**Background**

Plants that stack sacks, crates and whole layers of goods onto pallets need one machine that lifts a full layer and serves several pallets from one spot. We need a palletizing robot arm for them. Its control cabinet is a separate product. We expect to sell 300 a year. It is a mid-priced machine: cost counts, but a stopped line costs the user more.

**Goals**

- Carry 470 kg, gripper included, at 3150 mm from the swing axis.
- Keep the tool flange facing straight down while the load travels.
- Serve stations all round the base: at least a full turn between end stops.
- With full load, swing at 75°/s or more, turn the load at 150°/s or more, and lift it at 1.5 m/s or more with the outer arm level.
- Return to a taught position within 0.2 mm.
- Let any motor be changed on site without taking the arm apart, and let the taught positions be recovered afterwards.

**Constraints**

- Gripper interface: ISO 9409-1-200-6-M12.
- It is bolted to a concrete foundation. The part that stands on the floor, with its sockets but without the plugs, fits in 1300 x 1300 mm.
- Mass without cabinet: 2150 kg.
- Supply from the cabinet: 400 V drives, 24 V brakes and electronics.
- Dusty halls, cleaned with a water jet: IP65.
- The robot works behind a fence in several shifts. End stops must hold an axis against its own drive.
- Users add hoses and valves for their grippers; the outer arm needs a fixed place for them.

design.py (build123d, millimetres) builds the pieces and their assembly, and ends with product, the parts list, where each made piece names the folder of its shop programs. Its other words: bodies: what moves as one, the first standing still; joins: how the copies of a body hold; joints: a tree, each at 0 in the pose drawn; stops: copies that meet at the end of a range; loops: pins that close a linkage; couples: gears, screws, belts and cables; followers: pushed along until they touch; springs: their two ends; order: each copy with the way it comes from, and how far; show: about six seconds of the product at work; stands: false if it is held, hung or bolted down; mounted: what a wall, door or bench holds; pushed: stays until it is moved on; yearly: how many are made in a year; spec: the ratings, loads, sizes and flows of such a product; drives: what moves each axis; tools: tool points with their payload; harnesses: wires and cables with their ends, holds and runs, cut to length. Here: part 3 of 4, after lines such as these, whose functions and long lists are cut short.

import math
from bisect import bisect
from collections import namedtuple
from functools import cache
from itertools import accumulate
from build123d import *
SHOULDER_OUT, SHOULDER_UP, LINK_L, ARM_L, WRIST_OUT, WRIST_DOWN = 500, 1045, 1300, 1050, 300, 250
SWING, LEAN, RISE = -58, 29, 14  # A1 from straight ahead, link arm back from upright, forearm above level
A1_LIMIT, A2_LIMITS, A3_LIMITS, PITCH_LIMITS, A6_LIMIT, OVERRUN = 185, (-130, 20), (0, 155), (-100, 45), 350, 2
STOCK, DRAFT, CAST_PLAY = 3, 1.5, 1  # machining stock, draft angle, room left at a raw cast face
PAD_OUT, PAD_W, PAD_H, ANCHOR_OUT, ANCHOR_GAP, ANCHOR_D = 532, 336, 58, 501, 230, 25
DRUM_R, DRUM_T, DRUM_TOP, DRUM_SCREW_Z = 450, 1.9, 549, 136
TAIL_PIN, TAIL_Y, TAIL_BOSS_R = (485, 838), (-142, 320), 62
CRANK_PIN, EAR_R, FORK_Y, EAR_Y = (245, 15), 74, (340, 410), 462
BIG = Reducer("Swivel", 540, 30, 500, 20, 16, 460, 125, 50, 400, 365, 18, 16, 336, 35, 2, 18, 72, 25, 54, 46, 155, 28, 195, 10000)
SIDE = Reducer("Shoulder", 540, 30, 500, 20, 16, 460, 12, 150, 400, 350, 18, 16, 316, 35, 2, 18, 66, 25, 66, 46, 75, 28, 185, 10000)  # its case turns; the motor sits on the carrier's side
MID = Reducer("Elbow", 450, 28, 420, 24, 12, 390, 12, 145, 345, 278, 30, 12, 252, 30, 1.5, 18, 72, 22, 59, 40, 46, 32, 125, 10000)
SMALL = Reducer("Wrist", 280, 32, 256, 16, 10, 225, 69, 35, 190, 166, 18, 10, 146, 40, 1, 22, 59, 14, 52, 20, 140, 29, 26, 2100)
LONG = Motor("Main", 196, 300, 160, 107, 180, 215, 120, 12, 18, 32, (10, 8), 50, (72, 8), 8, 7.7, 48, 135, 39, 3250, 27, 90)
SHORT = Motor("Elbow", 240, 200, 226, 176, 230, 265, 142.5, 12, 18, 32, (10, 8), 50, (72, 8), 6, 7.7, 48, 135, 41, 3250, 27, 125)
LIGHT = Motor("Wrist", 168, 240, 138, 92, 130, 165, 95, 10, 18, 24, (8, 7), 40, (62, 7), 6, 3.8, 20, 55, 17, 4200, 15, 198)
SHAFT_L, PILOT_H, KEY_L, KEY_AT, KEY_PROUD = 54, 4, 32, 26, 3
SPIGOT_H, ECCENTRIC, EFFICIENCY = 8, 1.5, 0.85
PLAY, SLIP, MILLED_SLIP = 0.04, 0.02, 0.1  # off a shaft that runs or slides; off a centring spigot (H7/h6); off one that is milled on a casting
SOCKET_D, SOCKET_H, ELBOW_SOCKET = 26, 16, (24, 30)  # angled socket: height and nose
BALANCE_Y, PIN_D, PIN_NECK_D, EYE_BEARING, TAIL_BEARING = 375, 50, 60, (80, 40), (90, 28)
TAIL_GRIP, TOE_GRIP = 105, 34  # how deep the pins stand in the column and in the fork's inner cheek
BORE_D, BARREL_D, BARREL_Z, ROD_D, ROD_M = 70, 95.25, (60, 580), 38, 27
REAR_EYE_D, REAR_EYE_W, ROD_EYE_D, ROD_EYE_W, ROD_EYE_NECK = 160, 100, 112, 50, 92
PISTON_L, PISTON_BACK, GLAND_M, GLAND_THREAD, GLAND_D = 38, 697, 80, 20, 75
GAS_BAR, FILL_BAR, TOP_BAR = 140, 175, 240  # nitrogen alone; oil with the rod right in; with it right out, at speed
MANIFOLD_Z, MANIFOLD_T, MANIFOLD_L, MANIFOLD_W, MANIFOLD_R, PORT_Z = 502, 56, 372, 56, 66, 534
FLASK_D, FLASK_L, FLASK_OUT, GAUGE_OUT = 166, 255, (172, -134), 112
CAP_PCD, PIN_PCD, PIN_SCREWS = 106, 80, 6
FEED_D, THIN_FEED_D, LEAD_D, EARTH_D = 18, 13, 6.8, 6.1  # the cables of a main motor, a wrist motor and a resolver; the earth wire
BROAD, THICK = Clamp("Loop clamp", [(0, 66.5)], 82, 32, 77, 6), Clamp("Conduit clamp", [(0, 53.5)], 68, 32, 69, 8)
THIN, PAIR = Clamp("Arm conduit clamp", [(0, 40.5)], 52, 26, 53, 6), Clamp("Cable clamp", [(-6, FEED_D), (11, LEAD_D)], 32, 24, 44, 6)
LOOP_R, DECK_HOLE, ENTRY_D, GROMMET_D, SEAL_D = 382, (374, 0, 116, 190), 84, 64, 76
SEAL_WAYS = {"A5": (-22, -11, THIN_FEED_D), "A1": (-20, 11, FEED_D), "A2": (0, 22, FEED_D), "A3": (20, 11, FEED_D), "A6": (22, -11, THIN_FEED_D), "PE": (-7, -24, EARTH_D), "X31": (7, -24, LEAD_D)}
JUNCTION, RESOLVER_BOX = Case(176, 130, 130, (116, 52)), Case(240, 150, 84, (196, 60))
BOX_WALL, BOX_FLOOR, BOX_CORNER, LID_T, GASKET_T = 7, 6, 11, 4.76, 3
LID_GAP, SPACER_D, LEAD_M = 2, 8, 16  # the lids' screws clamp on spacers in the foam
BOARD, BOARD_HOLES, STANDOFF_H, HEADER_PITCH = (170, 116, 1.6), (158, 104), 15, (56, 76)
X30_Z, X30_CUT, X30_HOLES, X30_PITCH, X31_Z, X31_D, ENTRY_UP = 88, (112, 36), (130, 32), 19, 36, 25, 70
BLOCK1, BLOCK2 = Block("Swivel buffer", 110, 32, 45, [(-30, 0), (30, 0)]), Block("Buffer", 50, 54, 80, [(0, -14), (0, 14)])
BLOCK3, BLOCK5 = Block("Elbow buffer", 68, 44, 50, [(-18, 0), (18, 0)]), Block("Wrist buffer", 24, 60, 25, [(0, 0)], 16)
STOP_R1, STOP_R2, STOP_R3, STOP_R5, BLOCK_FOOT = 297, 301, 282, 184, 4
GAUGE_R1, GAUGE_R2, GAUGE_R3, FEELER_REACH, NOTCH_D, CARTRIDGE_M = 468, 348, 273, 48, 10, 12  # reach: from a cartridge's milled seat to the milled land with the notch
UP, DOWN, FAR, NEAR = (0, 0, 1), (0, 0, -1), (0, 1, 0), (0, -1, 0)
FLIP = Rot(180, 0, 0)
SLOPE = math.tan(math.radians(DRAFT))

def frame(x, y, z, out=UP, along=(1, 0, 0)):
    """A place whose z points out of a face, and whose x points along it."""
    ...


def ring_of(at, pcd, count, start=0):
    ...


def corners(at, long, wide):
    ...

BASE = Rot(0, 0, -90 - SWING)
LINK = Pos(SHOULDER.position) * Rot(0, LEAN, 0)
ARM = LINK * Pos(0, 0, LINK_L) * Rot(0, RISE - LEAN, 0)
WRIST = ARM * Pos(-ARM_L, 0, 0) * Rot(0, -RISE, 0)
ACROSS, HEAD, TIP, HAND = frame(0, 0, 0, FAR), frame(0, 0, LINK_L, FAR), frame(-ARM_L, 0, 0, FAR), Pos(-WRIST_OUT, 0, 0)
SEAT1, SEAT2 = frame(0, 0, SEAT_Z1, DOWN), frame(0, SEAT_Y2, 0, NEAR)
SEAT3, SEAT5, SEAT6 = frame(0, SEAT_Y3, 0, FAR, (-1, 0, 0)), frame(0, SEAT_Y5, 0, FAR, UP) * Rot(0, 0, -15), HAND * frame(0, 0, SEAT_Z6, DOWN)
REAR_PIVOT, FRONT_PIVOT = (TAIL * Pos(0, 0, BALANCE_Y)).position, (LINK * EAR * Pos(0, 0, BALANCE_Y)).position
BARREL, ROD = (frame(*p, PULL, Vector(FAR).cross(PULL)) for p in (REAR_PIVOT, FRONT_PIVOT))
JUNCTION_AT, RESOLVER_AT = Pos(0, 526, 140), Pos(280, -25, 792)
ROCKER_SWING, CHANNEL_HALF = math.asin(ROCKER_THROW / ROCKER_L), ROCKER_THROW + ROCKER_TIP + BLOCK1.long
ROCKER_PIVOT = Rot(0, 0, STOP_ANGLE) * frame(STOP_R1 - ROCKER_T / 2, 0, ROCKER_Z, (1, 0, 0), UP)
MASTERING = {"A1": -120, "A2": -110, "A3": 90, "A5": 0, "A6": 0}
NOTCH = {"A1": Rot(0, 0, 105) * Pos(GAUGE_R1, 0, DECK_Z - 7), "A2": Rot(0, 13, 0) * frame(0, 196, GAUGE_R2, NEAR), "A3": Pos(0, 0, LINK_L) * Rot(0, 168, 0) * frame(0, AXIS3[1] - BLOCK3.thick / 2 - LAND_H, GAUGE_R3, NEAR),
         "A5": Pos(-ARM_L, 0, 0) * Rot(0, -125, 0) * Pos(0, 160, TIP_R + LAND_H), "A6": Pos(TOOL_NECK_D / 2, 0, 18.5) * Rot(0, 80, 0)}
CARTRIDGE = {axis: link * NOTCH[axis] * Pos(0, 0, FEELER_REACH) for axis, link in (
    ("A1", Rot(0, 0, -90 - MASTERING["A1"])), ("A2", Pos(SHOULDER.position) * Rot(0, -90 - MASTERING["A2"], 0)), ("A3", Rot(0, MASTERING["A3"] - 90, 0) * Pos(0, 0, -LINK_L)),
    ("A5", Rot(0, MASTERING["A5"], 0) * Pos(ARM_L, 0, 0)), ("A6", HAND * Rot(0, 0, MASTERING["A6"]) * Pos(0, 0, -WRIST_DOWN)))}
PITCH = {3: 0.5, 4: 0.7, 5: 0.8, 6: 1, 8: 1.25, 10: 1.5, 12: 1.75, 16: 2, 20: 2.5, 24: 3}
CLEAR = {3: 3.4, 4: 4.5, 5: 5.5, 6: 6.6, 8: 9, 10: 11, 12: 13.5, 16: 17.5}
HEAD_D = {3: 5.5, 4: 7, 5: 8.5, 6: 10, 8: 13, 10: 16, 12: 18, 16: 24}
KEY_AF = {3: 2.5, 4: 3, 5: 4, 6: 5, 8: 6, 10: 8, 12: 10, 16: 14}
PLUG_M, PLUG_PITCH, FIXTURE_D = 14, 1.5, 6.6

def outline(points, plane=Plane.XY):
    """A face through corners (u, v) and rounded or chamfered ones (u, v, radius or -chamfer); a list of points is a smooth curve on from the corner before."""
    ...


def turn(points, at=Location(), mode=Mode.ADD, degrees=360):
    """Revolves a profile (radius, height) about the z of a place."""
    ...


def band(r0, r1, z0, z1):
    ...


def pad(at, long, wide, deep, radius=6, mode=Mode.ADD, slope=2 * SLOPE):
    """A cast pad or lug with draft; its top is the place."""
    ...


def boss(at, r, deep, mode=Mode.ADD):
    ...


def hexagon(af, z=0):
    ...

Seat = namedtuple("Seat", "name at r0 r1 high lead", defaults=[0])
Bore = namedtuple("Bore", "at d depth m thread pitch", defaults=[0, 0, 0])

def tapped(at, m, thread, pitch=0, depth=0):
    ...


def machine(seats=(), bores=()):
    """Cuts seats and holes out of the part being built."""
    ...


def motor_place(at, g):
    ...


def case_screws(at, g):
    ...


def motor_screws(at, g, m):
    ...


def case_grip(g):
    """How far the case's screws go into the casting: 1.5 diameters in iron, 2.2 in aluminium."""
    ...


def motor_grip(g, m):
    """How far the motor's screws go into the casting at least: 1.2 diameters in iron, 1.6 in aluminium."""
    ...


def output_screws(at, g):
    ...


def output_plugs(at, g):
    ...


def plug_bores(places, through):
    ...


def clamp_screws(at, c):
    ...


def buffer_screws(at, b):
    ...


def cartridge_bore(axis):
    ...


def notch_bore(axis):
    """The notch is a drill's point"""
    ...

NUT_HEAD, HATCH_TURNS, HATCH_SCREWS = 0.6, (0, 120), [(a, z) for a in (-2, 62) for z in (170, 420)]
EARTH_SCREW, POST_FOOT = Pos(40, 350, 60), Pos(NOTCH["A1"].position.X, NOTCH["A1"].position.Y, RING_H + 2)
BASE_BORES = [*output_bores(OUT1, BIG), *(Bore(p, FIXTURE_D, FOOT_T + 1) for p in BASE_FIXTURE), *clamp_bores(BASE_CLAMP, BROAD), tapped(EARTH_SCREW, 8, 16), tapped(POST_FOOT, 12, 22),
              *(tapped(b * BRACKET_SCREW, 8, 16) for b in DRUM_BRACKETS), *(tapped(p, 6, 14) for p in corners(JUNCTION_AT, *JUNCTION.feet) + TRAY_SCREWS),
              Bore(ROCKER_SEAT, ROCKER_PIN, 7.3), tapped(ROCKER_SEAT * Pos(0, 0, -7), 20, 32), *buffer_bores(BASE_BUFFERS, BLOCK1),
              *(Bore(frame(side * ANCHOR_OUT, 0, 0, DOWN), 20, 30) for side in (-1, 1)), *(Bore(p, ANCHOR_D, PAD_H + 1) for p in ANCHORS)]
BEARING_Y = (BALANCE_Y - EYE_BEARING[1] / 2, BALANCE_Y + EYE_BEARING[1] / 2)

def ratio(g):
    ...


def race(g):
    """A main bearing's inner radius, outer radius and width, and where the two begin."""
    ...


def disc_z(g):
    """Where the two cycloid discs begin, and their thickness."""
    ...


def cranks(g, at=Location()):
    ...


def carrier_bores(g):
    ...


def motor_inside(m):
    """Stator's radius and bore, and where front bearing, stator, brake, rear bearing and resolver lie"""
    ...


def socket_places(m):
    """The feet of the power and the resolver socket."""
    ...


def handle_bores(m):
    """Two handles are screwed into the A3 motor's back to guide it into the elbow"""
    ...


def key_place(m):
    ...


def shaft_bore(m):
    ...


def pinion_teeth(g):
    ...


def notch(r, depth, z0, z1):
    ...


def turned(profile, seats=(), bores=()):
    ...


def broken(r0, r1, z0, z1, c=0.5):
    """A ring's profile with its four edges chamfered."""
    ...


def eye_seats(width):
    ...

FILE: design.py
CAP_AT = ACROSS * Pos(0, 0, REAR_EYE_W / 2)
REAR_EYE_BORES = [tapped(p, 6, 14) for p in ring_of(CAP_AT, CAP_PCD, 4, 45)]
# Behind the bearing's shoulder the bore steps down again, and keeps the tail spacer by its collar
SPACER_R, COLLAR_R, COLLAR_Y = 29, 34, -TAIL_BEARING[1] / 2 - 8
REAR_EYE_PROFILE = [(SPACER_R + 2, -REAR_EYE_W / 2), (REAR_EYE_D / 2 - 2, -REAR_EYE_W / 2), (REAR_EYE_D / 2, 2 - REAR_EYE_W / 2), (REAR_EYE_D / 2, REAR_EYE_W / 2 - 2), (REAR_EYE_D / 2 - 2, REAR_EYE_W / 2),
                    (TAIL_BEARING[0] / 2 + 1, REAR_EYE_W / 2), (TAIL_BEARING[0] / 2, REAR_EYE_W / 2 - 1), (TAIL_BEARING[0] / 2, -TAIL_BEARING[1] / 2), (TAIL_BEARING[0] / 2 - 5, -TAIL_BEARING[1] / 2),
                    (TAIL_BEARING[0] / 2 - 5, COLLAR_Y), (SPACER_R + 2, COLLAR_Y)]


def make_rear_eye():
    with BuildPart() as eye:
        turn(REAR_EYE_PROFILE, ACROSS)
        split(bisect_by=Plane.XY.offset(BARREL_Z[0]), keep=Keep.BOTTOM)
        machine(bores=REAR_EYE_BORES)
    return eye.part


BARREL_PROFILE = [(BORE_D / 2, BARREL_Z[0]), (BARREL_D / 2 - 4, BARREL_Z[0]), (BARREL_D / 2, BARREL_Z[0] + 4), (BARREL_D / 2, BARREL_Z[1] - 1), (BARREL_D / 2 - 1, BARREL_Z[1]),
                  (GLAND_M / 2, BARREL_Z[1]), (GLAND_M / 2, BARREL_Z[1] - GLAND_THREAD - 1), (GLAND_M / 2 + 0.3, BARREL_Z[1] - GLAND_THREAD - 1), (GLAND_M / 2 + 0.3, BARREL_Z[1] - GLAND_THREAD - 6),
                  (GLAND_D / 2 + 1, BARREL_Z[1] - GLAND_THREAD - 6), (GLAND_D / 2, BARREL_Z[1] - GLAND_THREAD - 8), (GLAND_D / 2, PORT_Z - 6), (BORE_D / 2, PORT_Z - 13)]  # the piston's seal passes the ports free, and enters by the cone
VENT = frame(-BARREL_D / 2, 0, BARREL_Z[0] + 9, (-1, 0, 0), UP)  # for the air behind the piston
BARREL_BORES = [*(Bore(frame(side * BARREL_D / 2, 0, PORT_Z, (side, 0, 0), UP), 10, 15) for side in (1, -1)), tapped(VENT, 5, 8, depth=15)]


def make_barrel():
    return turned(BARREL_PROFILE, bores=BARREL_BORES)


FLASK_PORTS = [frame(x, 0, MANIFOLD_Z, DOWN) for x in FLASK_OUT]
END_PORTS = [frame((sum(FLASK_OUT) + side * MANIFOLD_L) / 2, 0, PORT_Z, (side, 0, 0), UP) for side in (1, -1)]
GAUGE_PORT = frame(GAUGE_OUT, MANIFOLD_W / 2, PORT_Z, FAR)
MANIFOLD_SEATS = [Seat("BARREL BORE", Pos(0, 0, MANIFOLD_Z - 0.5), 0, BARREL_D / 2 + 0.05, MANIFOLD_T + 0.5, MANIFOLD_T + 0.5)]
MANIFOLD_BORES = [*(tapped(p, 22, 18, 1.5, PORT_Z - MANIFOLD_Z) for p in FLASK_PORTS), *(plug_bores([p], abs(p.position.X) - 45)[0] for p in END_PORTS), tapped(GAUGE_PORT, 12, 14, 1.5, MANIFOLD_W / 2)]


@cache
def manifold_outline():
    with BuildSketch() as shape:
        Circle(MANIFOLD_R)
        with Locations((sum(FLASK_OUT) / 2, 0)):
            Rectangle(MANIFOLD_L, MANIFOLD_W)
        fillet(shape.vertices().filter_by(lambda v: abs(v.Y) > 1), 12)
    return shape.sketch


def make_manifold():
    with BuildPart() as manifold:
        extrude(Pos(0, 0, MANIFOLD_Z) * manifold_outline(), MANIFOLD_T)
        machine(MANIFOLD_SEATS, MANIFOLD_BORES)
    return manifold.part


GLAND_NOSE, BOOT_D, BOOT_FOLDS, ROD_THREAD = 26, 62, 18, 27
BOOT_VENT_D = 2  # each fold breathes and drains through a hole in its underside
GLAND_RING, ROD_SEAL, ROD_WIPER, PISTON_RING, GUIDE_BAND = (2.4, -35, -31), (4, 10, 3), (3, 23, 18), (4.8, 14, 22), (1.3, 25.5, 35.2)  # depth and sides of each seal's groove
GLAND_PROFILE = [(ROD_D / 2, -40), (GLAND_D / 2 - 1, -40), (GLAND_D / 2 - PLAY, -39), *notch(GLAND_D / 2 - PLAY, -GLAND_RING[0], *GLAND_RING[1:]), (GLAND_D / 2 - PLAY, -GLAND_THREAD), (GLAND_M / 2 - 1.5, -GLAND_THREAD), (GLAND_M / 2, 1.5 - GLAND_THREAD),
                 (GLAND_M / 2, -4), (GLAND_M / 2 - 1.5, -4), (GLAND_M / 2 - 1.5, 0), (47, 0), (47, 11), (46, 12), (BOOT_D / 2, 12), (BOOT_D / 2, GLAND_NOSE - 1), (BOOT_D / 2 - 1, GLAND_NOSE), (ROD_D / 2, GLAND_NOSE),
                 *notch(ROD_D / 2, *ROD_WIPER), *notch(ROD_D / 2, *ROD_SEAL)]
GLAND_BORES = [Bore(p, 6, 7) for p in ring_of(Pos(0, 0, 12), 80, 2)]
# The piston runs on its guide band, clear of the bore; its thread is blind, so that no oil can pass along it
PISTON_R, PISTON_FLOOR = BORE_D / 2 - 0.2, 7
PISTON_PROFILE = [(0, 0), (PISTON_R - 2, 0), (PISTON_R, 9), *notch(PISTON_R, -PISTON_RING[0], *PISTON_RING[1:]), *notch(PISTON_R, -GUIDE_BAND[0], *GUIDE_BAND[1:]), (PISTON_R, PISTON_L - 0.5), (PISTON_R - 0.5, PISTON_L),
                  (ROD_M / 2, PISTON_L), (ROD_M / 2, PISTON_FLOOR + 4), (ROD_M / 2 + 0.3, PISTON_FLOOR + 4), (ROD_M / 2 + 0.3, PISTON_FLOOR), (0, PISTON_FLOOR)]
PISTON_BORES = [Bore(p, 6, 7) for p in ring_of(FLIP, 46, 2)]
ROD_ENDS = (PISTON_L - PISTON_BACK, -ROD_EYE_NECK)


def rod_stud(z, way):
    return [(r, z + way * h) for r, h in ((0, ROD_THREAD), (ROD_M / 2 - 1.5, ROD_THREAD), (ROD_M / 2, ROD_THREAD - 1.5), (ROD_M / 2, 4), (ROD_M / 2 - 1.5, 4), (ROD_M / 2 - 1.5, 0), (ROD_D / 2 - 1, 0), (ROD_D / 2 - PLAY, -3))]


ROD_PROFILE = rod_stud(ROD_ENDS[0], -1) + rod_stud(ROD_ENDS[1], 1)[::-1]
ROD_EYE_BORES = [tapped(frame(0, 0, -ROD_EYE_NECK, DOWN), ROD_M, ROD_THREAD + 3, 2)]


def make_gland():
    return turned(GLAND_PROFILE, bores=GLAND_BORES)


def make_piston():
    return turned(PISTON_PROFILE, bores=PISTON_BORES)


def make_piston_seal():
    """A U-ring, open toward the oil; its outer lip is drawn free, larger than the bore."""
    r, high = PISTON_R - PISTON_RING[0], PISTON_RING[2] - PISTON_RING[1] - 0.7
    return turned([(r, 0), (r + 4.9, 0), (r + 4.9, 3.5), (r + 5.7, high - 1), (r + 5, high), (r + 3.8, high), (r + 2.5, 3.5, 0.6), (r + 1.4, high), (r, high)])


def make_guide_band():
    """A length of tape, wrapped into its groove."""
    with BuildPart() as ring:
        turn(band(PISTON_R - GUIDE_BAND[0], (BORE_D - PLAY) / 2, GUIDE_BAND[1] + 0.1, GUIDE_BAND[2] - 0.1), degrees=356)
    return ring.part


def make_piston_rod():
    return turned(ROD_PROFILE)


@cache
def rod_eye_outline():
    with BuildSketch() as shape:
        Circle(ROD_EYE_D / 2)
        Rectangle(ROD_EYE_W, ROD_EYE_NECK, align=(Align.CENTER, Align.MIN))
        fillet(shape.vertices().filter_by(lambda v: 1 < v.Y < ROD_EYE_NECK - 1), 20)
    return shape.sketch


def make_rod_eye():
    with BuildPart() as eye:
        extrude(ACROSS * rod_eye_outline(), ROD_EYE_W / 2, both=True)
        machine(eye_seats(ROD_EYE_W), ROD_EYE_BORES)
    return eye.part


def make_rod_boot():
    """One band holds it on the gland, the other on the rod behind its eye; its folds open over the whole stroke."""
    end = round((FRONT_PIVOT - REAR_PIVOT).length - ROD_EYE_NECK - BARREL_Z[1] - 15)
    folds = [(27 + 15 * (k % 2), 18 + (end - 29) * k / (2 * BOOT_FOLDS)) for k in range(2 * BOOT_FOLDS + 1)]
    wide, narrow = BOOT_D / 2 - 0.3, ROD_D / 2 - 0.3
    vents = [Bore(frame(-r, 0, z, (-1, 0, 0), UP), BOOT_VENT_D, 9) for r, z in folds[1::2]]
    return turned([(wide, 0), (34, 0), *notch(34, 1, 3, 11), (34, 16), *folds, (22, end - 9), *notch(22, 1, end - 8, end - 1), (22, end), (narrow, end), (narrow, end - 10),
                   *((r - 5, z) for r, z in folds[::-1]), (wide, 14.5)], bores=vents)


PIN_R, SHANK_R, TAIL_PIN_Y = (PIN_D - SLIP) / 2, 20, (TAIL_Y[1] - TAIL_GRIP, BALANCE_Y + TAIL_BEARING[1] / 2)
# The tail pin fits the far bore alone; its shank passes the near wall free, and only draws it home
TAIL_PIN_PROFILE = [(0, TAIL_Y[0] + 2), (SHANK_R - 1, TAIL_Y[0] + 2), (SHANK_R, TAIL_Y[0] + 4), (SHANK_R, TAIL_PIN_Y[0] - 20), (PIN_R, TAIL_PIN_Y[0]), (PIN_R, TAIL_PIN_Y[1]),
                    (SPACER_R, TAIL_PIN_Y[1]), (SPACER_R, TAIL_PIN_Y[1] + 17), (SPACER_R - 1, TAIL_PIN_Y[1] + 18), (0, TAIL_PIN_Y[1] + 18)]
TAIL_PIN_BORES = [tapped(frame(0, 0, TAIL_Y[0] + 2, DOWN), 16, 36)]
# The crank pin keeps the bearing's size into the inner cheek; its shoulder holds the bearing against the boss there
NECK_R, PIN_STEP, PIN_TOE = (PIN_NECK_D - SLIP) / 2, BEARING_Y[1] + 0.1 - EAR_Y, BEARING_Y[0] - TOE_GRIP + 1 - EAR_Y

CRANK_PIN_PROFILE = [(0, PIN_TOE), (PIN_R - 1, PIN_TOE), (PIN_R, PIN_TOE + 2), (PIN_R, PIN_STEP, 0.8), (NECK_R - 1, PIN_STEP), (NECK_R, PIN_STEP + 2), (NECK_R, 0), (50, 0), (50, 9), (49, 10), (0, 10)]
CRANK_PIN_BORES = [Bore(p, CLEAR[8], 11) for p in ring_of(Pos(0, 0, 10), PIN_PCD, PIN_SCREWS)]
PIN_CAP_PROFILE = [(CLEAR[16] / 2, 0), (38, 0), (39, 1), (39, 16), (37, 18), (14, 18), (14, 9), (CLEAR[16] / 2, 9)]
EYE_CAP_DEPTH, EYE_CAP_R = (REAR_EYE_W - TAIL_BEARING[1]) / 2, TAIL_BEARING[0] / 2 - 0.1
EYE_CAP_PROFILE = [(0, -4), (40, -4), (40, -EYE_CAP_DEPTH), (EYE_CAP_R - 0.9, -EYE_CAP_DEPTH), (EYE_CAP_R, 1 - EYE_CAP_DEPTH), (EYE_CAP_R, 0), (59.5, 0), (59.5, 5), (58.5, 6), (30, 6), (26, 10), (0, 10)]
EYE_CAP_BORES = [Bore(p, CLEAR[6], 7) for p in ring_of(Pos(0, 0, 6), CAP_PCD, 4, 45)]
SPACER_L = BALANCE_Y - TAIL_BEARING[1] / 2 - TAIL_Y[1]
TAIL_SPACER_PROFILE = broken(PIN_D / 2 + 0.1, SPACER_R, 0, SPACER_L)
TAIL_SPACER_PROFILE[4:4] = notch(SPACER_R, COLLAR_R - SPACER_R, SPACER_L - 6, SPACER_L - 2)


def make_tail_pin():
    return turned(TAIL_PIN_PROFILE, bores=TAIL_PIN_BORES)


def make_crank_pin():
    return turned(CRANK_PIN_PROFILE, bores=CRANK_PIN_BORES)


def make_pin_cap():
    return turned(PIN_CAP_PROFILE)


def make_eye_cap():
    return turned(EYE_CAP_PROFILE, bores=EYE_CAP_BORES)


def make_tail_spacer():
    return turned(TAIL_SPACER_PROFILE)


def make_accumulator():
    r, seam = FLASK_D / 2, 22 + FLASK_L / 2
    with BuildPart() as flask:
        turn([(5, -14), (11, -14), (11, 0), (17, 0), (17, 22), (r, 22, 62), (r, seam - 6), (r + 1, seam - 4), (r + 1, seam + 4), (r, seam + 6), (r, 22 + FLASK_L, 62), (16, 22 + FLASK_L), (16, 40 + FLASK_L, 3), (0, 40 + FLASK_L),
              (0, 14 + FLASK_L), (r - 8, 14 + FLASK_L, -45), (r - 8, 30, -45), (5, 30)])
        extrude(hexagon(41, 1), 16, UP)
        turn(band(0, 5, 0, 20), mode=Mode.SUBTRACT)
    return flask.part


def make_gauge():
    with BuildPart() as gauge:
        turn([(0, -10), (6, -10), (6, 0), (8, 0), (8, 18), (31.5, 18, 3), (31.5, 46, 1), (29, 46), (29, 44), (0, 44)])
        extrude(hexagon(17, 1), 12, UP)
    return gauge.part


def make_fill_valve():
    with BuildPart() as valve:
        turn([(0, -12), (PLUG_M / 2, -12), (PLUG_M / 2, 0), (9, 0), (9, 9), (10, 9), (10, 26, 2), (0, 26)])
        extrude(hexagon(19, 1), 7, UP)
    return valve.part


# ---------------------------------------------------------------- boxes, board and sockets
def lid_screws(c, z=0):
    return corners(Pos(0, 0, z), c.long - 2 * BOX_CORNER, c.wide - 2 * BOX_CORNER)


def box_room(c, z, inset=0, post=12):
    """The room inside a box, between its four corner posts."""
    a, b = c.long / 2 - BOX_WALL - inset, c.wide / 2 - BOX_WALL - inset
    quarter = [(a, b - post, post / 4), (a - post, b - post, 2 * post / 3), (a - post, b, post / 4)]
    return outline([(x * i, y * j, r) for i, j in ((1, 1), (-1, 1), (-1, -1), (1, -1)) for x, y, r in quarter[::i * j]], Plane.XY.offset(z))


def box_sections(c):
    """Walls and posts thin toward the floor, so that the casting freezes from there."""
    return [box_room(c, BOX_FLOOR, SLOPE * c.high - 0.5, 5), box_room(c, c.high + STOCK)]


def wall_place(c, x, z, side=1):
    return frame(x, side * c.wide / 2, z, (0, side, 0))


def wall_stock(c):
    """What the two long walls have over their milled faces at the rim."""
    return 2 + SLOPE * (c.high + STOCK)


STANDOFFS, BOX_EARTH, LID_EARTH = corners(Pos(0, 0, BOX_FLOOR + 5), *BOARD_HOLES), Pos(-34, -4, 21), Pos(-56, -20) * FLIP
X30, X31, ENTRY = wall_place(JUNCTION, 0, X30_Z), wall_place(JUNCTION, 20, X31_Z), wall_place(JUNCTION, 0, ENTRY_UP, -1)
X30_SCREWS, X31_SCREWS = corners(X30, *X30_HOLES), corners(X31, 28, 28)
HEADERS = [(i * HEADER_PITCH[0], j * HEADER_PITCH[1] / 2) for i in (-1, 0, 1) for j in (1, -1)]
LEAD_SOCKETS = [wall_place(RESOLVER_BOX, x, 66) for x in (-48, -80, -16, 16, 48, 80)]
BOX_SEATS = {JUNCTION: [Seat(name, p * Pos(0, 0, -12), 0, d / 2, 12) for name, p, d in (("CABLE WAY", ENTRY, SEAL_D), ("DATA SOCKET", X31, X31_D))], RESOLVER_BOX: []}
BOX_BORES = {JUNCTION: [*(tapped(p, 4, 10) for p in X30_SCREWS), *(tapped(p, 3, 6) for p in X31_SCREWS), tapped(BOX_EARTH, 6, 12)],
             RESOLVER_BOX: [*(tapped(p, 3, 6.5) for p in STANDOFFS), *(tapped(p, LEAD_M, 11, 1.5) for p in LEAD_SOCKETS)]}


def box_bosses(c, mode=Mode.ADD):
    return [boss(p, 8, p.position.Z - BOX_FLOOR + 1, mode) for p in ([BOX_EARTH] if c is JUNCTION else STANDOFFS)]


def box_casting(c):
    with BuildPart() as box:
        pad(Pos(0, 0, c.high + STOCK), c.long, c.wide + 2 * wall_stock(c), c.high + STOCK, 10, slope=-SLOPE)
        loft(box_sections(c), ruled=True, mode=Mode.SUBTRACT)
        box_bosses(c)
    return box.part


def box_bores(c):
    return [*(tapped(p, 4, 12) for p in lid_screws(c, c.high)), *(Bore(p, CLEAR[6], BOX_FLOOR + 1) for p in corners(Pos(0, 0, BOX_FLOOR), *c.feet)), *BOX_BORES[c]]


def make_box(c):
    """The sockets sit in a fixed wall, so that the lid comes off without them."""
    with BuildPart() as box:
        add(box_casting(c))
        Box(c.long + 2, c.wide, 2 * c.high, mode=Mode.INTERSECT)
        if c is JUNCTION:
            pad(X30, *X30_CUT, 12, 3.2, Mode.SUBTRACT, 0)  # size 24B bulkhead housing
        machine(BOX_SEATS[c], box_bores(c))
    return box.part


def make_gasket(c):
    with BuildPart() as gasket:
        with BuildSketch():
            RectangleRounded(c.long, c.wide, 10)
            add(box_room(c, 0), mode=Mode.SUBTRACT)
            with Locations(lid_screws(c)):
                Circle(SPACER_D / 2, mode=Mode.SUBTRACT)
        extrude(amount=GASKET_T)
    return gasket.part


LID_BORES = {JUNCTION: [tapped(LID_EARTH, 4, LID_T + 2)], RESOLVER_BOX: []}


def lid_blank(c):
    with BuildSketch() as blank:
        RectangleRounded(c.long, c.wide, 10)
        with Locations(lid_screws(c)):
            Circle(CLEAR[4] / 2, mode=Mode.SUBTRACT)
    return blank.sketch


def make_lid(c):
    with BuildPart() as lid:
        extrude(lid_blank(c), LID_T)
        machine(bores=LID_BORES[c])
    return lid.part


def make_resolver_board():
    with BuildPart() as board:
        with BuildSketch():
            Rectangle(*BOARD[:2])
            with GridLocations(*BOARD_HOLES, 2, 2):
                Circle(1.6, mode=Mode.SUBTRACT)
        extrude(amount=BOARD[2])
    return board.part


def make_power_socket():
    with BuildPart() as socket:
        pad(Pos(0, 0, 4), X30_HOLES[0] + 11, X30_HOLES[1] + 11, 4, 4, slope=0)
        pad(Pos(0, 0, 29), X30_CUT[0] + 8, 43, 25, 4, slope=0)
        pad(Pos(0, 0, 1), X30_CUT[0] - 4, X30_CUT[1] - 2, 16, 3, slope=0)
        pad(Pos(0, 0, 29), X30_CUT[0], 35, 12, 2, Mode.SUBTRACT, 0)
        machine(bores=[Bore(p, CLEAR[4], 5) for p in corners(Pos(0, 0, 4), *X30_HOLES)])
    return socket.part


def make_data_socket():
    with BuildPart() as socket:
        pad(Pos(0, 0, 3), 36, 36, 3, 3, slope=0)
        turn([(0, -12), (12, -12), (12, 3), (11.5, 3), (11.5, 22), (9.5, 22), (9.5, 9), (0, 9)])
        machine(bores=[Bore(p, CLEAR[3], 4) for p in corners(Pos(0, 0, 3), 28, 28)])
    return socket.part


def make_signal_socket():
    with BuildPart() as socket:
        extrude(hexagon(19), 4, UP)
        turn([(0, -9), (LEAD_M / 2 - 0.7, -9), (LEAD_M / 2, -8.3), (LEAD_M / 2, 1), (6, 1), (6, SOCKET_H), (0, SOCKET_H)])
    return socket.part


def make_straight_socket(d=23):
    return turned([(0, 0), (d / 2 + 2.5, 0), (d / 2 + 2.5, 3), (d / 2, 3), (d / 2, SOCKET_H), (0, SOCKET_H)])


SOCKET_MOUTH = frame(ELBOW_SOCKET[1], 0, ELBOW_SOCKET[0], (1, 0, 0), UP)


def make_angled_socket():
    with BuildPart() as socket:
        turn([(0, 0), (SOCKET_D / 2 + 2, 0), (SOCKET_D / 2 + 2, 3), (SOCKET_D / 2, 3), (SOCKET_D / 2, ELBOW_SOCKET[0] + 16, 3), (0, ELBOW_SOCKET[0] + 16)], Rot(0, 0, 180))
        turn(band(0, 11.5, -ELBOW_SOCKET[1], 0), SOCKET_MOUTH)
    return socket.part


# ---------------------------------------------------------------- small parts
# The mastering probe screws onto the cartridge's M20x1 nose and presses the feeler onto the next link; without it a spring holds the feeler clear
STUD_L, FEELER_D, SPRING_D, SPRING_WIRE, SPRING_Z, CLIP_T, NOSE_M, NOSE_Z = 12, 5, 8, 0.5, (2, 17), 0.7, 20, (12, 22)
CARTRIDGE_PROFILE = [(FEELER_D / 2, -STUD_L), (4.8, -STUD_L), (CARTRIDGE_M / 2, 1.2 - STUD_L), (CARTRIDGE_M / 2, -3), (4.8, -3), (4.8, 0), (15, 0), (15, 9), (14, 10), (9.3, 10), (9.3, NOSE_Z[0]), (NOSE_M / 2, NOSE_Z[0]),
                     (NOSE_M / 2, NOSE_Z[1] - 0.7), (9.3, NOSE_Z[1]), (SPRING_D / 2 + 1, NOSE_Z[1]), (SPRING_D / 2 + 1, SPRING_Z[0]), (FEELER_D / 2, SPRING_Z[0])]
CARTRIDGE_BORES = [Bore(frame(side * 15, 0, 5, (side, 0, 0), UP), 4, 5) for side in (1, -1)]
FEELER_R, FEELER_TIP, FEELER_STROKE, CLIP_Z = (FEELER_D - SLIP) / 2, 2 - FEELER_REACH, 5.3, (-STUD_L - CLIP_T, SPRING_Z[1])
CLIP_GROOVES = [(CLIP_Z[0], CLIP_Z[0] + 0.8), (CLIP_Z[1] - 0.1, CLIP_Z[1] + CLIP_T)]  # DIN 6799, size 4
FEELER_PROFILE = [(0, FEELER_TIP), (0.3, FEELER_TIP), (FEELER_R, FEELER_TIP + 2.2), *(p for sides in CLIP_GROOVES for p in notch(FEELER_R, 2 - FEELER_R, *sides)), (FEELER_R, 20.5), (2, 21), (0, 21)]
POST_L = NOTCH["A1"].position.Z - POST_FOOT.position.Z
POST_PROFILE = [(0, -20), (4.8, -20), (6, -18.8), (6, -3), (4.8, -3), (4.8, 0), (12.2, 0), (12.7, 0.5), (12.7, POST_L - 2), (10.7, POST_L), (0, POST_L)]
POST_BORES = [notch_bore("A1")._replace(at=Pos(0, 0, POST_L + 0.5)), Bore(frame(12.7, 0, POST_L - 30, (1, 0, 0), UP), 8, 27)]


def make_gauge_cartridge():
    return turned(CARTRIDGE_PROFILE, bores=CARTRIDGE_BORES)


def make_feeler_pin():
    return turned(FEELER_PROFILE)


def make_feeler_spring():
    return turned(band(SPRING_D / 2 - SPRING_WIRE, SPRING_D / 2, 0, SPRING_Z[1] - SPRING_Z[0]))


def make_feeler_clip():
    with BuildPart() as clip:
        turn(band(2, 4.5, 0, CLIP_T))
        extrude(outline(band(0, 5, -1.65, 1.65)), CLIP_T, UP, mode=Mode.SUBTRACT)
    return clip.part


def make_cartridge_cap():
    return turned([(NOSE_M / 2, NOSE_Z[0]), (11.5, NOSE_Z[0]), (11.5, NOSE_Z[1] + 2, 1), (0, NOSE_Z[1] + 2), (0, NOSE_Z[1]), (NOSE_M / 2, NOSE_Z[1])])


def make_mastering_post():
    """It stands behind the drum and carries A1's notch"""
    return turned(POST_PROFILE, bores=POST_BORES)


def make_clamp(c):
    with BuildPart() as clamp:
        pad(Pos(0, 0, c.high), c.wide, c.gap + 2.25 * c.screw, c.high, 6, slope=0)
        for y, d in c.ways:
            turn([(0, -c.wide / 2), (d / 2 + 1.5, -c.wide / 2), (d / 2, 3 - c.wide / 2), (d / 2, c.wide / 2 - 3), (d / 2 + 1.5, c.wide / 2), (0, c.wide / 2)], frame(0, y, c.high / 2, (1, 0, 0), UP), Mode.SUBTRACT)
        machine(bores=[Bore(p, CLEAR[c.screw], c.high + 1) for p in clamp_screws(Pos(0, 0, c.high), c)])
    return clamp.part


def make_buffer(b):
    with BuildPart() as block:
        pad(Pos(0, 0, b.long), b.wide, b.thick, b.long, 3, slope=0)
        for p in buffer_screws(Pos(0, 0, BLOCK_FOOT), b):
            machine([Seat("COUNTERBORE", p, 0, 5.5, b.long)], [Bore(p, CLEAR[6], BLOCK_FOOT + 1)])
    return block.part


def make_core_cap(d):
    barbs = [(d / 2 + out, z + up) for z in (-10, -7, -4) for out, up in ((-0.6, 0), (0.25, 2), (0.25, 2.5), (-0.6, 2.5))]
    return turned([(0, 0), (d / 2 - 2, 0), (d / 2 - 2, -10), *barbs, (d / 2 - 0.6, 0), (d / 2 + 3, 0), (d / 2 + 3, 2, 1), (0, 2)])


def make_grommet(d, ways, deep, tight=0.4):
    """A slit rubber plug, tight in its hole and on what passes through it; the slit is left out"""
    with BuildPart() as grommet:
        turn([(0, -deep), (d / 2 + tight, -deep, 1), (d / 2 + tight, 0), (d / 2 + 5, 0), (d / 2 + 5, 4, 2), (0, 4)])
        machine(bores=[Bore(Pos(x, y, 4), bore, deep + 5) for x, y, bore in ways])
    return grommet.part


def make_oil_plug():
    with BuildPart() as plug:
        turn([(0, -12), (PLUG_M / 2 - 1, -12), (PLUG_M / 2, -11), (PLUG_M / 2, 0), (9.5, 0), (9.5, 4, 0.8), (0, 4)])
        extrude(hexagon(6, 4), 7, DOWN, mode=Mode.SUBTRACT)
    return plug.part


RING_T = 1
Washer = namedtuple("Washer", "standard bore d t")
WASHERS = {6: Washer("ISO 7093", 6.4, 18, 1.6), 12: Washer("ISO 7092", 13, 20, 2)}  # on the loop's plastic tray, and on the large motors' flanges


def make_sealing_ring(m):
    return turned(band(m / 2 + 0.1, m / 2 + 2, 0, RING_T))


def make_washer(w):
    return turned(band(w.bore / 2, w.d / 2, 0, w.t))


def make_lid_spacer():
    return turned(band(2.15, SPACER_D / 2, 0, LID_GAP))


def make_rivet_nut():
    """Drawn as set, with its collar behind the drum's sheet."""
    back = -DRUM_T - 0.05
    return turned([(3, -10), (4.45, -10), (4.45, back - 1.6), (6, back - 1.6, 0.7), (6, back, 0.7), (4.45, back), (4.45, 0), (4.95, 0), (4.95, NUT_HEAD), (3.6, NUT_HEAD), (3.6, -3.5), (3, -3.5)])


def make_breather():
    with BuildPart() as breather:
        extrude(hexagon(8), 4, UP)
        turn([(0, -5), (2.5, -5), (2.5, 1), (3.5, 1), (3.5, 6, 1), (0, 6)])
    return breather.part


def make_standoff():
    with BuildPart() as standoff:
        extrude(hexagon(5.5), STANDOFF_H, UP)
        turn(band(0, 1.5, -6, 0))
        turn(band(0, 1.5, STANDOFF_H - 8, STANDOFF_H), mode=Mode.SUBTRACT)
    return standoff.part


def make_screw(m, length):
    with BuildPart() as screw:
        turn([(0, -length), (m / 2 - 0.5, -length), (m / 2, 0.5 - length), (m / 2, 0), (HEAD_D[m] / 2, 0), (HEAD_D[m] / 2, 0.9 * m), (HEAD_D[m] / 2 - 0.1 * m, m), (0, m)])
        extrude(hexagon(KEY_AF[m], m), 0.55 * m, DOWN, mode=Mode.SUBTRACT)
    return screw.part


def make_countersunk_screw(m, length):
    with BuildPart() as screw:
        turn([(0, -length), (m / 2 - 0.4, -length), (m / 2, 0.4 - length), (m / 2, -0.62 * m), (1.12 * m, 0), (0, 0)])
        extrude(hexagon(KEY_AF[m - 1]), 0.45 * m, DOWN, mode=Mode.SUBTRACT)
    return screw.part


WASHER_T = 4
ANCHOR_L = PAD_H + WASHER_T  # the length in the foundation is left out


def make_anchor_bolt():
    with BuildPart() as bolt:
        extrude(hexagon(36), 15, UP)
        turn([(0, 0), (21, 0), (21, 13), (17.5, 15), (0, 15)], mode=Mode.INTERSECT)
        turn([(0, -ANCHOR_L), (11, -ANCHOR_L), (12, 1 - ANCHOR_L), (12, 0), (0, 0)])
    return bolt.part


def make_anchor_washer():
    return turned(band(12.5, 22, 0, WASHER_T))


# ---------------------------------------------------------------- parts list
ORANGE, BLACK = "#e8701a paint", "#1e1e20 paint"
PIECES = {name: {"folder": name.lower().replace(" ", "_"), "material": material, "finish": finish} for names, material, finish in (
    (["Base frame", "Rotating column", "Link arm"], "ductile iron", ORANGE),
    (["Forearm", "Swing frame"], "aluminium A356", ORANGE),  # T6
    (["Junction box", "Resolver box"], "aluminium A356", BLACK),
    (["Junction lid", "Resolver lid"], "aluminium 5052-H32", BLACK),
    (["Junction gasket", "Resolver gasket", "Hand hole gasket"], "foam", "black rubber"),  # closed-cell EPDM
    (["Elbow gasket"], "rubber", "black rubber"),
    (["Loop tray", "Loop liner", "Loop shelf"], "PP", "black plastic"),
    (["Drum", "Drum panel", "Drum hatch", "Drum skirt"], "steel DC01", BLACK),
    (["Elbow cover", "Hand hole cover"], "steel DC01", ORANGE),
    (["Drum bracket"], "mild steel S235", "zinc steel"),
    (["Stop rocker", "Pressure ring"], "structural steel S355", "blackened steel"),
    (["Tool flange", "Tail pin", "Crank pin"], "alloy steel 42CrMo4", "steel"),
    (["Piston rod"], "alloy steel 42CrMo4", "chrome"),
    (["Swivel pinion", "Shoulder pinion", "Elbow pinion", "Wrist pinion"], "case-hardening steel 16MnCr5", "steel"),
    (["Barrel", "Rear eye", "Manifold", "Rod eye"], "structural steel S355", BLACK),
    (["Gland"], "phosphor bronze", "bronze"),
    (["Piston"], "steel C45", "steel"),
    (["Feeler pin"], "stainless steel 420", "steel"),
    (["Feeler spring"], "stainless steel 304", "steel"),
    (["Pin cap", "Tail spacer", "Gauge cartridge", "Mastering post"], "steel C45", "blackened steel"),
    (["Eye cap"], "aluminium 6061-T6", "aluminium"),
    (["Resolver board"], "FR4", "green")) for name in names}
PLACES, BODIES, JOINS, JOINTS, COUPLES, DRIVES, SOCKETS, STOPS, SPRINGS = {}, {"base": []}, [], [], [], [], {}, [], []


def xyz(place):
    return [round(v, 3) for v in place.position]


def way(place, axis=UP):
    return [round(v, 6) for v in (place * Pos(*axis)).position - place.position]


def female(b):
    return {"male": False, "d": b.m, "pitch": b.pitch, "from": xyz(b.at), "to": xyz(b.at * Pos(0, 0, -b.thread))}


def male(d, pitch, length, start=0):
    return {"male": True, "d": d, "pitch": pitch, "from": [0, 0, start], "to": [0, 0, start - length]}


def buy(piece, name, material, finish, grams, threads=()):
    PIECES[piece] = {"bought": name, "material": material, "finish": finish, "grams": round(grams, 1), **({"threads": list(threads)} if threads else {})}


STEEL, HARD, RUBBER = "steel C45", "bearing steel 100Cr6", ("rubber FKM", "black rubber")
for g, m in ((BIG, LONG), (SIDE, LONG), (MID, SHORT), (SMALL, LIGHT)):
    unit = f"cycloidal reducer {g.flange_d} mm, {g.torque} Nm, ratio {ratio(g):.0f}, with main bearings and seals"
    for part, material, finish, share in (("reducer case", STEEL, ORANGE if g is SMALL else "blackened steel", 0.27), ("reducer carrier", STEEL, "steel", 0.36), ("bearing outer ring", HARD, "steel", 0.009),
                                          ("bearing inner ring", HARD, "steel", 0.018), ("cycloid disc", HARD, "steel", 0.125), ("crankshaft", HARD, "steel", 0.02), ("output seal", *RUBBER, 0.001),
                                          ("case O-ring", *RUBBER, 0.0001), ("carrier O-ring", *RUBBER, 0.0001)):
        buy(f"{g.name} {part}", unit, material, finish, 1000 * g.kg * share, [female(b) for b in carrier_bores(g) if part == "reducer carrier"])
    unit = f"AC servo motor {m.square} x {m.length}, 400 V {m.kw} kW, {m.torque} Nm and {m.amps} A at standstill, to {m.rpm} rpm, with 24 V brake and resolver"
    for part, material, finish, share in (("motor case", "aluminium 6061-T6", BLACK, 0.26), ("stator", "copper", "copper", 0.32), ("rotor", STEEL, "steel", 0.27), ("brake", STEEL, "zinc steel", 0.1)):
        buy(f"{m.name} {part}", unit, material, finish, 1000 * m.kg * share, [female(b) for b in {"rotor": [shaft_bore(m)], "motor case": handle_bores(m)}.get(part, [])])
    for part, material, finish, grams in (("rotor bearing outer ring", HARD, "steel", 140), ("rotor bearing inner ring", HARD, "steel", 110), ("resolver", "copper", "copper", 120), ("motor socket", "zinc", BLACK, 50)):
        buy(f"{m.name} {part}", unit, material, finish, grams)
    if m is not LIGHT:
        buy(f"{m.name} motor power socket", unit, "zinc", BLACK, 140)
for size, m in (("Large", LONG), ("Small", LIGHT)):
    buy(f"{size} key", f"parallel key DIN 6885 A {m.key[0]}x{m.key[1]}x{KEY_L}", STEEL, "steel", 0.23 * m.key[0] * m.key[1])
    buy(f"{size} input seal", f"rotary shaft seal {m.sleeve} x {m.seal[0]} x {m.seal[1]}, type A, FKM", *RUBBER, 0.5 * m.sleeve)
for ring in ("outer", "inner"):
    buy(f"Eye bearing {ring} ring", "sealed cylindrical roller bearing NNF 5010, 50 x 80 x 40", HARD, "steel", 380)
    buy(f"Tail bearing {ring} ring", "sealed spherical roller bearing BS2-2210-2RS, 50 x 90 x 28", HARD, "steel", 350)  # its races are drawn straight
buy("Accumulator", f"hydraulic diaphragm accumulator 3.5 l, 330 bar, nitrogen at {GAS_BAR} bar for oil from {FILL_BAR} bar, M22x1.5 with captive seal", STEEL, BLACK, 9000, [male(22, 1.5, 14)])
buy("Pressure gauge", "pressure gauge 63, 0 to 400 bar, M12x1.5 at the back, with captive seal", "stainless steel 304", "white paint", 210, [male(12, 1.5, 10)])
buy("Fill valve", "hydraulic fill coupling M14x1.5 with captive seal, check valve and rupture disc, 330 bar", STEEL, "zinc steel", 70, [male(PLUG_M, PLUG_PITCH, 12)])
buy("Oil plug", "magnetic screw plug DIN908 M14x1.5 with captive seal, hexagon socket 6", STEEL, "zinc steel", 21, [male(PLUG_M, PLUG_PITCH, 12)])
buy("Piston seal", "hydraulic piston seal, U-ring 70 x 60 x 7.3, polyurethane 95 A, 400 bar, 0.5 m/s", "TPE", "blue plastic", 7)
buy("Guide band", "piston guide tape 9.5 x 1.5, bronze-filled PTFE, cut from the roll", "PTFE", "brown plastic", 9)
PIECES["Guide band"]["flexible"] = True
buy("Gland O-ring", "ORING 70x3", "rubber NBR", "black rubber", 2)  # 90 Shore A
buy("Rod seal", "hydraulic rod seal 38 x 46 x 7, polyurethane 95 A, 400 bar, 0.5 m/s", "TPE", "blue plastic", 4)
buy("Rod wiper", "hydraulic rod wiper seal 38 x 44 x 5, NBR", "rubber NBR", "black rubber", 2)
buy("Rod boot", "rubber bellows 62 to 38, closed 70, open 520, NBR on fabric, vented, with two band clamps", "rubber NBR", "black rubber", 190)
for b in (BLOCK1, BLOCK2, BLOCK3, BLOCK5):
    buy(b.name, f"polyurethane block buffer {b.wide} x {b.thick} x {b.long}, 92 A, on a steel foot", "TPE", "#b85a14 rubber" if b is BLOCK3 else "black rubber", b.wide * b.thick * (b.long + 15) / 900)
buy("Rocker screw", "shoulder screw ISO 7379, 25 x 40, M20, class 12.9", "alloy steel 42CrMo4", "blackened steel", 335, [male(20, PITCH[20], 23, -44)])
buy("Cartridge cap", "threaded protective cap M20x1", "HDPE", "white plastic", 2, [female(tapped(Pos(0, 0, NOSE_Z[1]), NOSE_M, NOSE_Z[1] - NOSE_Z[0], 1))])
PIECES["Feeler clip"] = {"bought": "DIN6799 4"}
buy("Link cap", "ribbed push-in plug 42, EPDM", "rubber EPDM", "black rubber", 7)
buy("Forearm cap", "ribbed push-in plug 52, EPDM", "rubber EPDM", "black rubber", 10)
buy("Grommet", f"slit multiple cable seal {GROMMET_D}, for cables {FEED_D} and {LEAD_D}, IP65", "rubber EPDM", "black rubber", 85)
buy("Drum grommet", "rubber cable grommet 84", "rubber EPDM", "black rubber", 20)
buy("Conduit seal", f"slit multiple cable seal {SEAL_D}, with a way for each of {len(SEAL_WAYS)} cables, IP65", "rubber EPDM", "black rubber", 70)
for piece, pins in (("Signal socket", 8), ("Link socket", 4)):
    buy(piece, f"M12 panel socket, {pins} contacts, screen on its shell, M16 x 1.5 with O-ring, with leads", "brass C360", "nickel", 26, [male(LEAD_M, 1.5, 9)])
buy("Rivet nut", "blind rivet nut M6, reduced head, sheet 0.5-3, steel", STEEL, "zinc steel", 3.4, [female(tapped(Pos(0, 0, -3.5), 6, 6.5))])
PIECES["Rivet nut"]["set"] = True
buy("Lid spacer", "aluminium round spacer for M4, 2 long, plain, outside 8", "aluminium 6061-T6", "aluminium", 0.3)
buy("Breather", "sintered bronze breather M5", "brass C360", "brass", 2, [male(5, PITCH[5], 5)])
for m in (6, 8):
    buy(f"Sealing ring M{m}", f"flat sealing ring DIN 7603 {m} x {m + 4} x 1, copper, for M{m}", "copper", "copper", m / 15)
for m, w in WASHERS.items():
    buy(f"Washer M{m}", f"plain washer {w.standard} M{m}, 300 HV", STEEL, "zinc steel", 2.8)
buy("Power socket", "heavy-duty modular bulkhead socket 24B with flange gasket, 32 contacts and leading earth, 400 V, 40 A for the phases", "aluminium A380", "grey paint", 380)
buy("Data socket", "M23 flange socket with gasket, 9 contacts", "zinc", "nickel", 50)
buy("Standoff", "hexagon standoff M3 x 15, male and female", "brass C360", "brass", 3, [male(3, 0.5, 6), female(tapped(Pos(0, 0, STANDOFF_H), 3, 8))])
for c in (BROAD, THICK, THIN, PAIR):
    buy(c.name, f"split tube clamp {' and '.join(str(d) for _, d in c.ways)}, polyamide, pair of halves", "PA6", "black plastic", c.high ** 2 / 42)
buy("Anchor bolt", "hexagon head foundation screw M24", STEEL, "zinc steel", 340)
PIECES["Liner screw"] = {"bought": "ISO10642 M4x10", "finish": "zinc steel"}
PIECES["Anchor washer"] = {"bought": "ISO7089 M24"}
PIECES["Piston rod"]["threads"] = [male(ROD_M, 2, ROD_THREAD - 4, z) for z in (ROD_ENDS[0] - 4, ROD_ENDS[1] + ROD_THREAD)]
PIECES["Piston"]["threads"] = [female(tapped(Pos(0, 0, PISTON_L), ROD_M, ROD_THREAD, 2))]
PIECES["Rod eye"]["threads"] = [female(b) for b in ROD_EYE_BORES]
PIECES["Gland"]["threads"] = [male(GLAND_M, 2, GLAND_THREAD - 4, -4)]
PIECES["Barrel"]["threads"] = [female(tapped(Pos(0, 0, BARREL_Z[1]), GLAND_M, GLAND_THREAD + 1, 2))]
PIECES["Gauge cartridge"]["threads"] = [male(CARTRIDGE_M, PITCH[CARTRIDGE_M], STUD_L - 3, -3), male(NOSE_M, 1, NOSE_Z[1] - NOSE_Z[0], NOSE_Z[1])]
PIECES["Mastering post"]["threads"] = [male(12, PITCH[12], 17, -3)]
PIECES["Base frame"]["threads"] = [female(b) for b in BASE_BORES if b.at is POST_FOOT]
for piece, axes in (("Rotating column", ("A1", "A2")), ("Forearm", ("A3",)), ("Swing frame", ("A5", "A6"))):
    PIECES[piece]["threads"] = [female(cartridge_bore(axis)) for axis in axes]


# ---------------------------------------------------------------- where each copy goes, in the order of assembly
def fit(piece, body, *places):
    """Notes copies of a piece on a body, and gives their names."""
    have = PLACES.setdefault(piece, [])
    names = [f"{piece}-{len(have) + k + 1}" for k in range(len(places))]
    have.extend(places)
    BODIES.setdefault(body, []).extend(names)
    return names


def put(names, source, travel):
    return [{"put": names, "from": list(source), "travel": travel}]


def bench(name, steps, source, travel):
    return [{"group": name, "steps": steps}, *put(["@" + name], source, travel)]


def mount(piece, body, places, travel=40, on=Location(), join=None):
    """Steps that set copies down along the z of their places."""
    steps = {}
    for p in places:
        name, = fit(piece, body, on * p)
        steps.setdefault(tuple(way(on * p)), []).append(name)
        if join:
            JOINS.append([name, *join])
    return [s for source, names in steps.items() for s in put(names, source, travel)]


def screws(m, length, body, places, grip=0, on=Location(), sunk=2):
    """Class 12.9 at reducers and pins, 8.8 elsewhere; all but the earth screws are set with thread locker, which is not listed"""
    PIECES[piece := f"Screw M{m}x{length}"] = {"bought": f"ISO4762 M{m}x{length}", "finish": "zinc steel" if length <= 16 else "blackened steel"}
    return mount(piece, body, [p * Pos(0, 0, grip) for p in places], length + sunk, on)


def washered_screws(m, length, body, places, grip, on=Location()):
    return mount(f"Washer M{m}", body, [p * Pos(0, 0, grip) for p in places], 10, on) + screws(m, length, body, places, grip + WASHERS[m].t, on)


def sealed_screws(m, length, body, places, grip, sunk=10):
    """Screws whose holes would let oil out or water in."""
    return mount(f"Sealing ring M{m}", body, [p * Pos(0, 0, grip) for p in places], sunk) + screws(m, length, body, places, grip + RING_T, sunk=sunk)


def stock_length(length):
    return 5 * math.ceil(length / 5) if length <= 70 else 10 * math.ceil(length / 10)


def hinge(name, on, moves, at, axis=UP, **more):
    JOINTS.append({"name": name, "type": "hinge", "on": on, "moves": moves, "at": xyz(at), "axis": way(at, axis), **more})


def reducer(axis, g, seat, output, housing, driven, sense):
    """The case goes into the housing's seat; the carrier is turned to meet the driven link's screws."""
    hub, n = output * FLIP * Pos(0, 0, -g.out), g.name
    _, _, width, (first, second) = race(g)
    bearings = [Pos(0, 0, first), Pos(0, 0, second + width) * FLIP]
    case, carrier = fit(f"{n} reducer case", housing, seat), fit(f"{n} reducer carrier", driven, hub)
    names = [*case, *carrier, *fit(f"{n} bearing outer ring", housing, *(seat * p for p in bearings)), *fit(f"{n} bearing inner ring", driven, *(seat * p for p in bearings)),
             *fit(f"{n} output seal", housing, seat * Pos(0, 0, g.out - 14)), *fit(f"{n} case O-ring", housing, seat * Pos(0, 0, -7)), *fit(f"{n} carrier O-ring", driven, hub * Pos(0, 0, g.out - 4))]
    shafts = [fit(f"{n} crankshaft", f"{axis} crank {k}", p)[0] for k, p in enumerate(cranks(g, hub), 1)]
    discs, limits = [], next(j["range"] for j in JOINTS if j["name"] == axis)
    for k, (z, side) in enumerate(zip(disc_z(g)[0], (1, -1)), 1):
        discs += fit(f"{n} cycloid disc", f"{axis} disc {k}", hub * Pos(side * ECCENTRIC, 0, z))
        hinge(f"{axis} disc {k}", f"{axis} crank 1", f"{axis} disc {k}", cranks(g, hub)[0] * Pos(side * ECCENTRIC, 0, z), range=sorted(sense * g.pins * a for a in limits))
        COUPLES.append({"follows": f"{axis} disc {k}", "drive": axis, "ratio": sense * g.pins, "between": discs[-1:] + (carrier if driven == "flange" else case), "unit": True})
    for k, (shaft, p) in enumerate(zip(shafts, cranks(g, hub)), 1):
        hinge(f"{axis} crank {k}", driven, f"{axis} crank {k}", p)
        COUPLES.append({"follows": f"{axis} crank {k}", "drive": f"{axis} disc 1", "ratio": -1, "between": [shaft, discs[0]], "unit": True})
    GEARS[axis] = hub, shafts[0]
    return put(names + shafts + discs, way(seat), g.spigot + 20) + screws(g.case_m, stock_length(g.flange_t + case_grip(g)), housing, case_screws(seat, g), g.flange_t)


def carrier_screws(g, output, body, ring=0):
    return screws(g.out_m, stock_length(g.plate + ring + 1.2 * g.out_m), body, output_screws(output, g), ring) + mount("Oil plug", body, output_plugs(output, g), 16)


def servo(axis, g, m, seat, body, casting, speed, swivel=0):
    """Input seal, then the motor with its keyed pinion, then its four screws."""
    (hub, crank), n, size = GEARS[axis], m.name, "Small" if m is LIGHT else "Large"
    at, shaft, spin, inside = motor_place(seat, g), motor_place(seat if g is SIDE else hub, g), f"{axis} rotor", motor_inside(m)[2]
    bearings = [at * Pos(0, 0, inside[end][0]) for end in ("front", "rear")]
    feet = [at * p * Rot(0, 0, swivel) for p in socket_places(m)]
    stator, rotor = fit(f"{n} stator", body, at), fit(f"{n} rotor", spin, shaft)
    sockets = fit(f"{n} motor socket" if m is LIGHT else f"{n} motor power socket", body, feet[0]) + fit(f"{n} motor socket", body, feet[1])
    unit = [*fit(f"{n} motor case", body, at), *stator, *rotor, *sockets, *fit(f"{n} brake", body, at), *fit(f"{n} resolver", body, at * Pos(0, 0, inside["resolver"][0])),
            *fit(f"{n} rotor bearing outer ring", body, *bearings), *fit(f"{n} rotor bearing inner ring", spin, *bearings)]
    tip = pinion_teeth(g)[1]
    steps = [{"put": unit}, *mount(f"{size} key", spin, [shaft * key_place(m)], 15), *mount(f"{g.name} pinion", spin, [shaft], 60), *sealed_screws(m.draw, stock_length(tip - SHAFT_L + 1.2 * m.draw), spin, [shaft], tip)]
    hinge(spin, body, spin, at)
    COUPLES.append({"follows": spin, "drive": f"{axis} crank 1", "ratio": (1 if g is SIDE else -1) * ratio(g) / g.pins, "between": [steps[2]["put"][0], crank], "planet": g is not SIDE})
    DRIVES.append({"joint": axis, "by": stator + rotor, "rated": round(min(m.torque * ratio(g) * EFFICIENCY, g.torque), -1), "peak": round(min(m.peak * ratio(g) * EFFICIENCY, 2.5 * g.torque), -1), "speed": speed, "brake": True})
    SOCKETS[axis] = [(name, p * (SOCKET_MOUTH if m is LIGHT else Pos(0, 0, SOCKET_H))) for name, p in zip(sockets, feet)]
    return [*mount(f"{size} input seal", body, [at * Pos(0, 0, PILOT_H + 3 + m.seal[1]) * FLIP], 30, join=(casting, "press")), *bench(f"{axis} motor", steps, way(at, DOWN), tip + 120),
            *(screws if m is LIGHT else washered_screws)(m.screw, stock_length(m.flange_t + motor_grip(g, m)), body, motor_screws(seat, g, m), m.flange_t)]

def clamps(c, body, on, sunk=2, reach=0, **places):
    """Each is two halves, drawn as one; they are closed one by one as the cable set is laid"""
    steps = []
    for name, p in places.items():
        steps += mount(c.name, body, [p], max(sunk, 30), on)
        for kind, (y, _) in zip(("", " lead"), c.ways):
            HOLDS[name + kind] = {"by": steps[-1]["put"][0], "at": xyz(on * p * Pos(0, y, c.high / 2)), "along": way(on * p, (1, 0, 0))}
        steps += screws(c.screw, stock_length(c.high + 1.2 * c.screw), body, clamp_screws(p, c), c.high, on, sunk + reach)
    return steps


def lid(name, c, body, at, sunk=40):
    top = at * Pos(0, 0, c.high + LID_GAP)
    plate = [{"put": fit(f"{name} lid", body, top)}, *(step for b in LID_BORES[c] for step in screws(b.m, 6, body, [b.at], 1.5, top))]
    return [*mount(f"{name} gasket", body, [at * Pos(0, 0, c.high)], sunk), *mount("Lid spacer", body, lid_screws(c, c.high), sunk, at), *bench(f"{name.lower()} lid", plate, UP, sunk),
            *screws(4, 16, body, lid_screws(c), LID_T, top, sunk)]


def eye_bearing(name, size, at, body, eye, pin_body):
    place = at * ACROSS * Pos(0, 0, -size[1] / 2)
    names = fit(f"{name} bearing outer ring", body, place) + fit(f"{name} bearing inner ring", pin_body, place)
    JOINS.append([names[0], eye, "press"])
    return put(names, way(place), 80)


def buffers(b, body, places, on=Location()):
    return mount(b.name, body, places, 10, on) + screws(6, b.screw_l, body, [s for p in places for s in buffer_screws(p, b)], BLOCK_FOOT, on, b.long)


def cartridge(axis, body, on, track):
    """It is put together on the bench and screwed in; with the axis at its mastering angle the feeler sinks into the notch."""
    at, feeler = on * CARTRIDGE[axis], f"{axis} feeler"
    (bush,), (spring,), (pin,) = fit("Gauge cartridge", body, at), fit("Feeler spring", body, at * Pos(0, 0, SPRING_Z[0])), fit("Feeler pin", feeler, at)
    clips = fit("Feeler clip", feeler, *(at * Pos(0, 0, z) for z in CLIP_Z))
    JOINTS.append({"name": feeler, "type": "slide", "on": body, "moves": feeler, "at": xyz(at), "axis": way(at, DOWN), "range": [0, FEELER_STROKE], "after": {axis: TO_MASTER[axis]}})
    STOPS.extend({"joint": feeler, "at": end, "between": pair} for end, pair in ((0, [clips[0], bush]), (FEELER_STROKE, [pin, track])))
    SPRINGS.append({"copy": spring, "from": [body, xyz(at * Pos(0, 0, SPRING_Z[0]))], "to": [feeler, xyz(at * Pos(0, 0, SPRING_Z[1]))]})
    aside = way(at, (-1, 0, 0))
    steps = [{"put": [pin]}, *put(clips[1:], aside, 10), *put([spring], way(at, DOWN), 70), *put([bush], way(at, DOWN), 75), *put(clips[:1], aside, 10)]
    return bench(f"{axis} cartridge", steps, way(at), FEELER_REACH) + mount("Cartridge cap", body, [at], 14)


GEARS, HOLDS, BAY_DEEP = {}, {}, 250
FLANGE, JUNCTION_ON = WRIST * HAND * Pos(0, 0, -WRIST_DOWN), BASE * JUNCTION_AT
GLAND, PISTON, JUNCTION_LID = BARREL * Pos(0, 0, BARREL_Z[1]), ROD * Pos(0, 0, -PISTON_BACK), JUNCTION_ON * Pos(0, 0, JUNCTION.high + LID_GAP)
TO_MASTER = {"A1": MASTERING["A1"] - SWING, "A2": MASTERING["A2"] + 90 + LEAN, "A3": MASTERING["A3"] - 90 - LEAN + RISE, "A5": MASTERING["A5"] - RISE, "A6": MASTERING["A6"]}
ROCKER_RANGE = (0, 2 * math.degrees(ROCKER_SWING))
STROKE_USED = (FRONT_PIVOT - REAR_PIVOT).length - PISTON_BACK - BARREL_Z[0]
STROKE = BARREL_Z[1] + GLAND_PROFILE[0][1] - BARREL_Z[0] - PISTON_L

hinge("A1", "base", "column", SEAT1, DOWN, range=[-A1_LIMIT - SWING, A1_LIMIT - SWING])
hinge("A2", "column", "link", LINK * SEAT2, range=[a + 90 + LEAN for a in A2_LIMITS])
hinge("A3", "link", "arm", ARM * SEAT3, DOWN, range=[a - 90 - LEAN + RISE for a in A3_LIMITS])
hinge("A5", "arm", "wrist", WRIST * SEAT5, DOWN, range=[a - RISE for a in PITCH_LIMITS])
hinge("A6", "wrist", "flange", WRIST * SEAT6, range=[-A6_LIMIT, A6_LIMIT])
hinge("balancer swing", "column", "barrel", BARREL * ACROSS, range=[-4, 20])
JOINTS.append({"name": "balancer stroke", "type": "slide", "on": "barrel", "moves": "rod", "at": xyz(GLAND), "axis": way(BARREL), "range": [-STROKE_USED, STROKE - STROKE_USED]})
SPRINGS.append({"copy": "Rod boot-1", "from": ["barrel", xyz(GLAND * Pos(0, 0, 12))], "to": ["rod", xyz(ROD * Pos(0, 0, -ROD_EYE_NECK - 3))]})  # the bellows stretch with the stroke
hinge("trailing stop", "base", "rocker", BASE * ROCKER_PIVOT, DOWN, range=list(ROCKER_RANGE))
STOPS.extend({"joint": "trailing stop", "at": end, "between": ["Stop rocker-1", f"{BLOCK1.name}-{k}"]} for k, end in enumerate(ROCKER_RANGE, 1))

ORDER = [
    # The base frame stands on an open stand: trailing stop, tray, liner, and the drum's fixed sheets
    {"put": fit("Base frame", "base", BASE)},
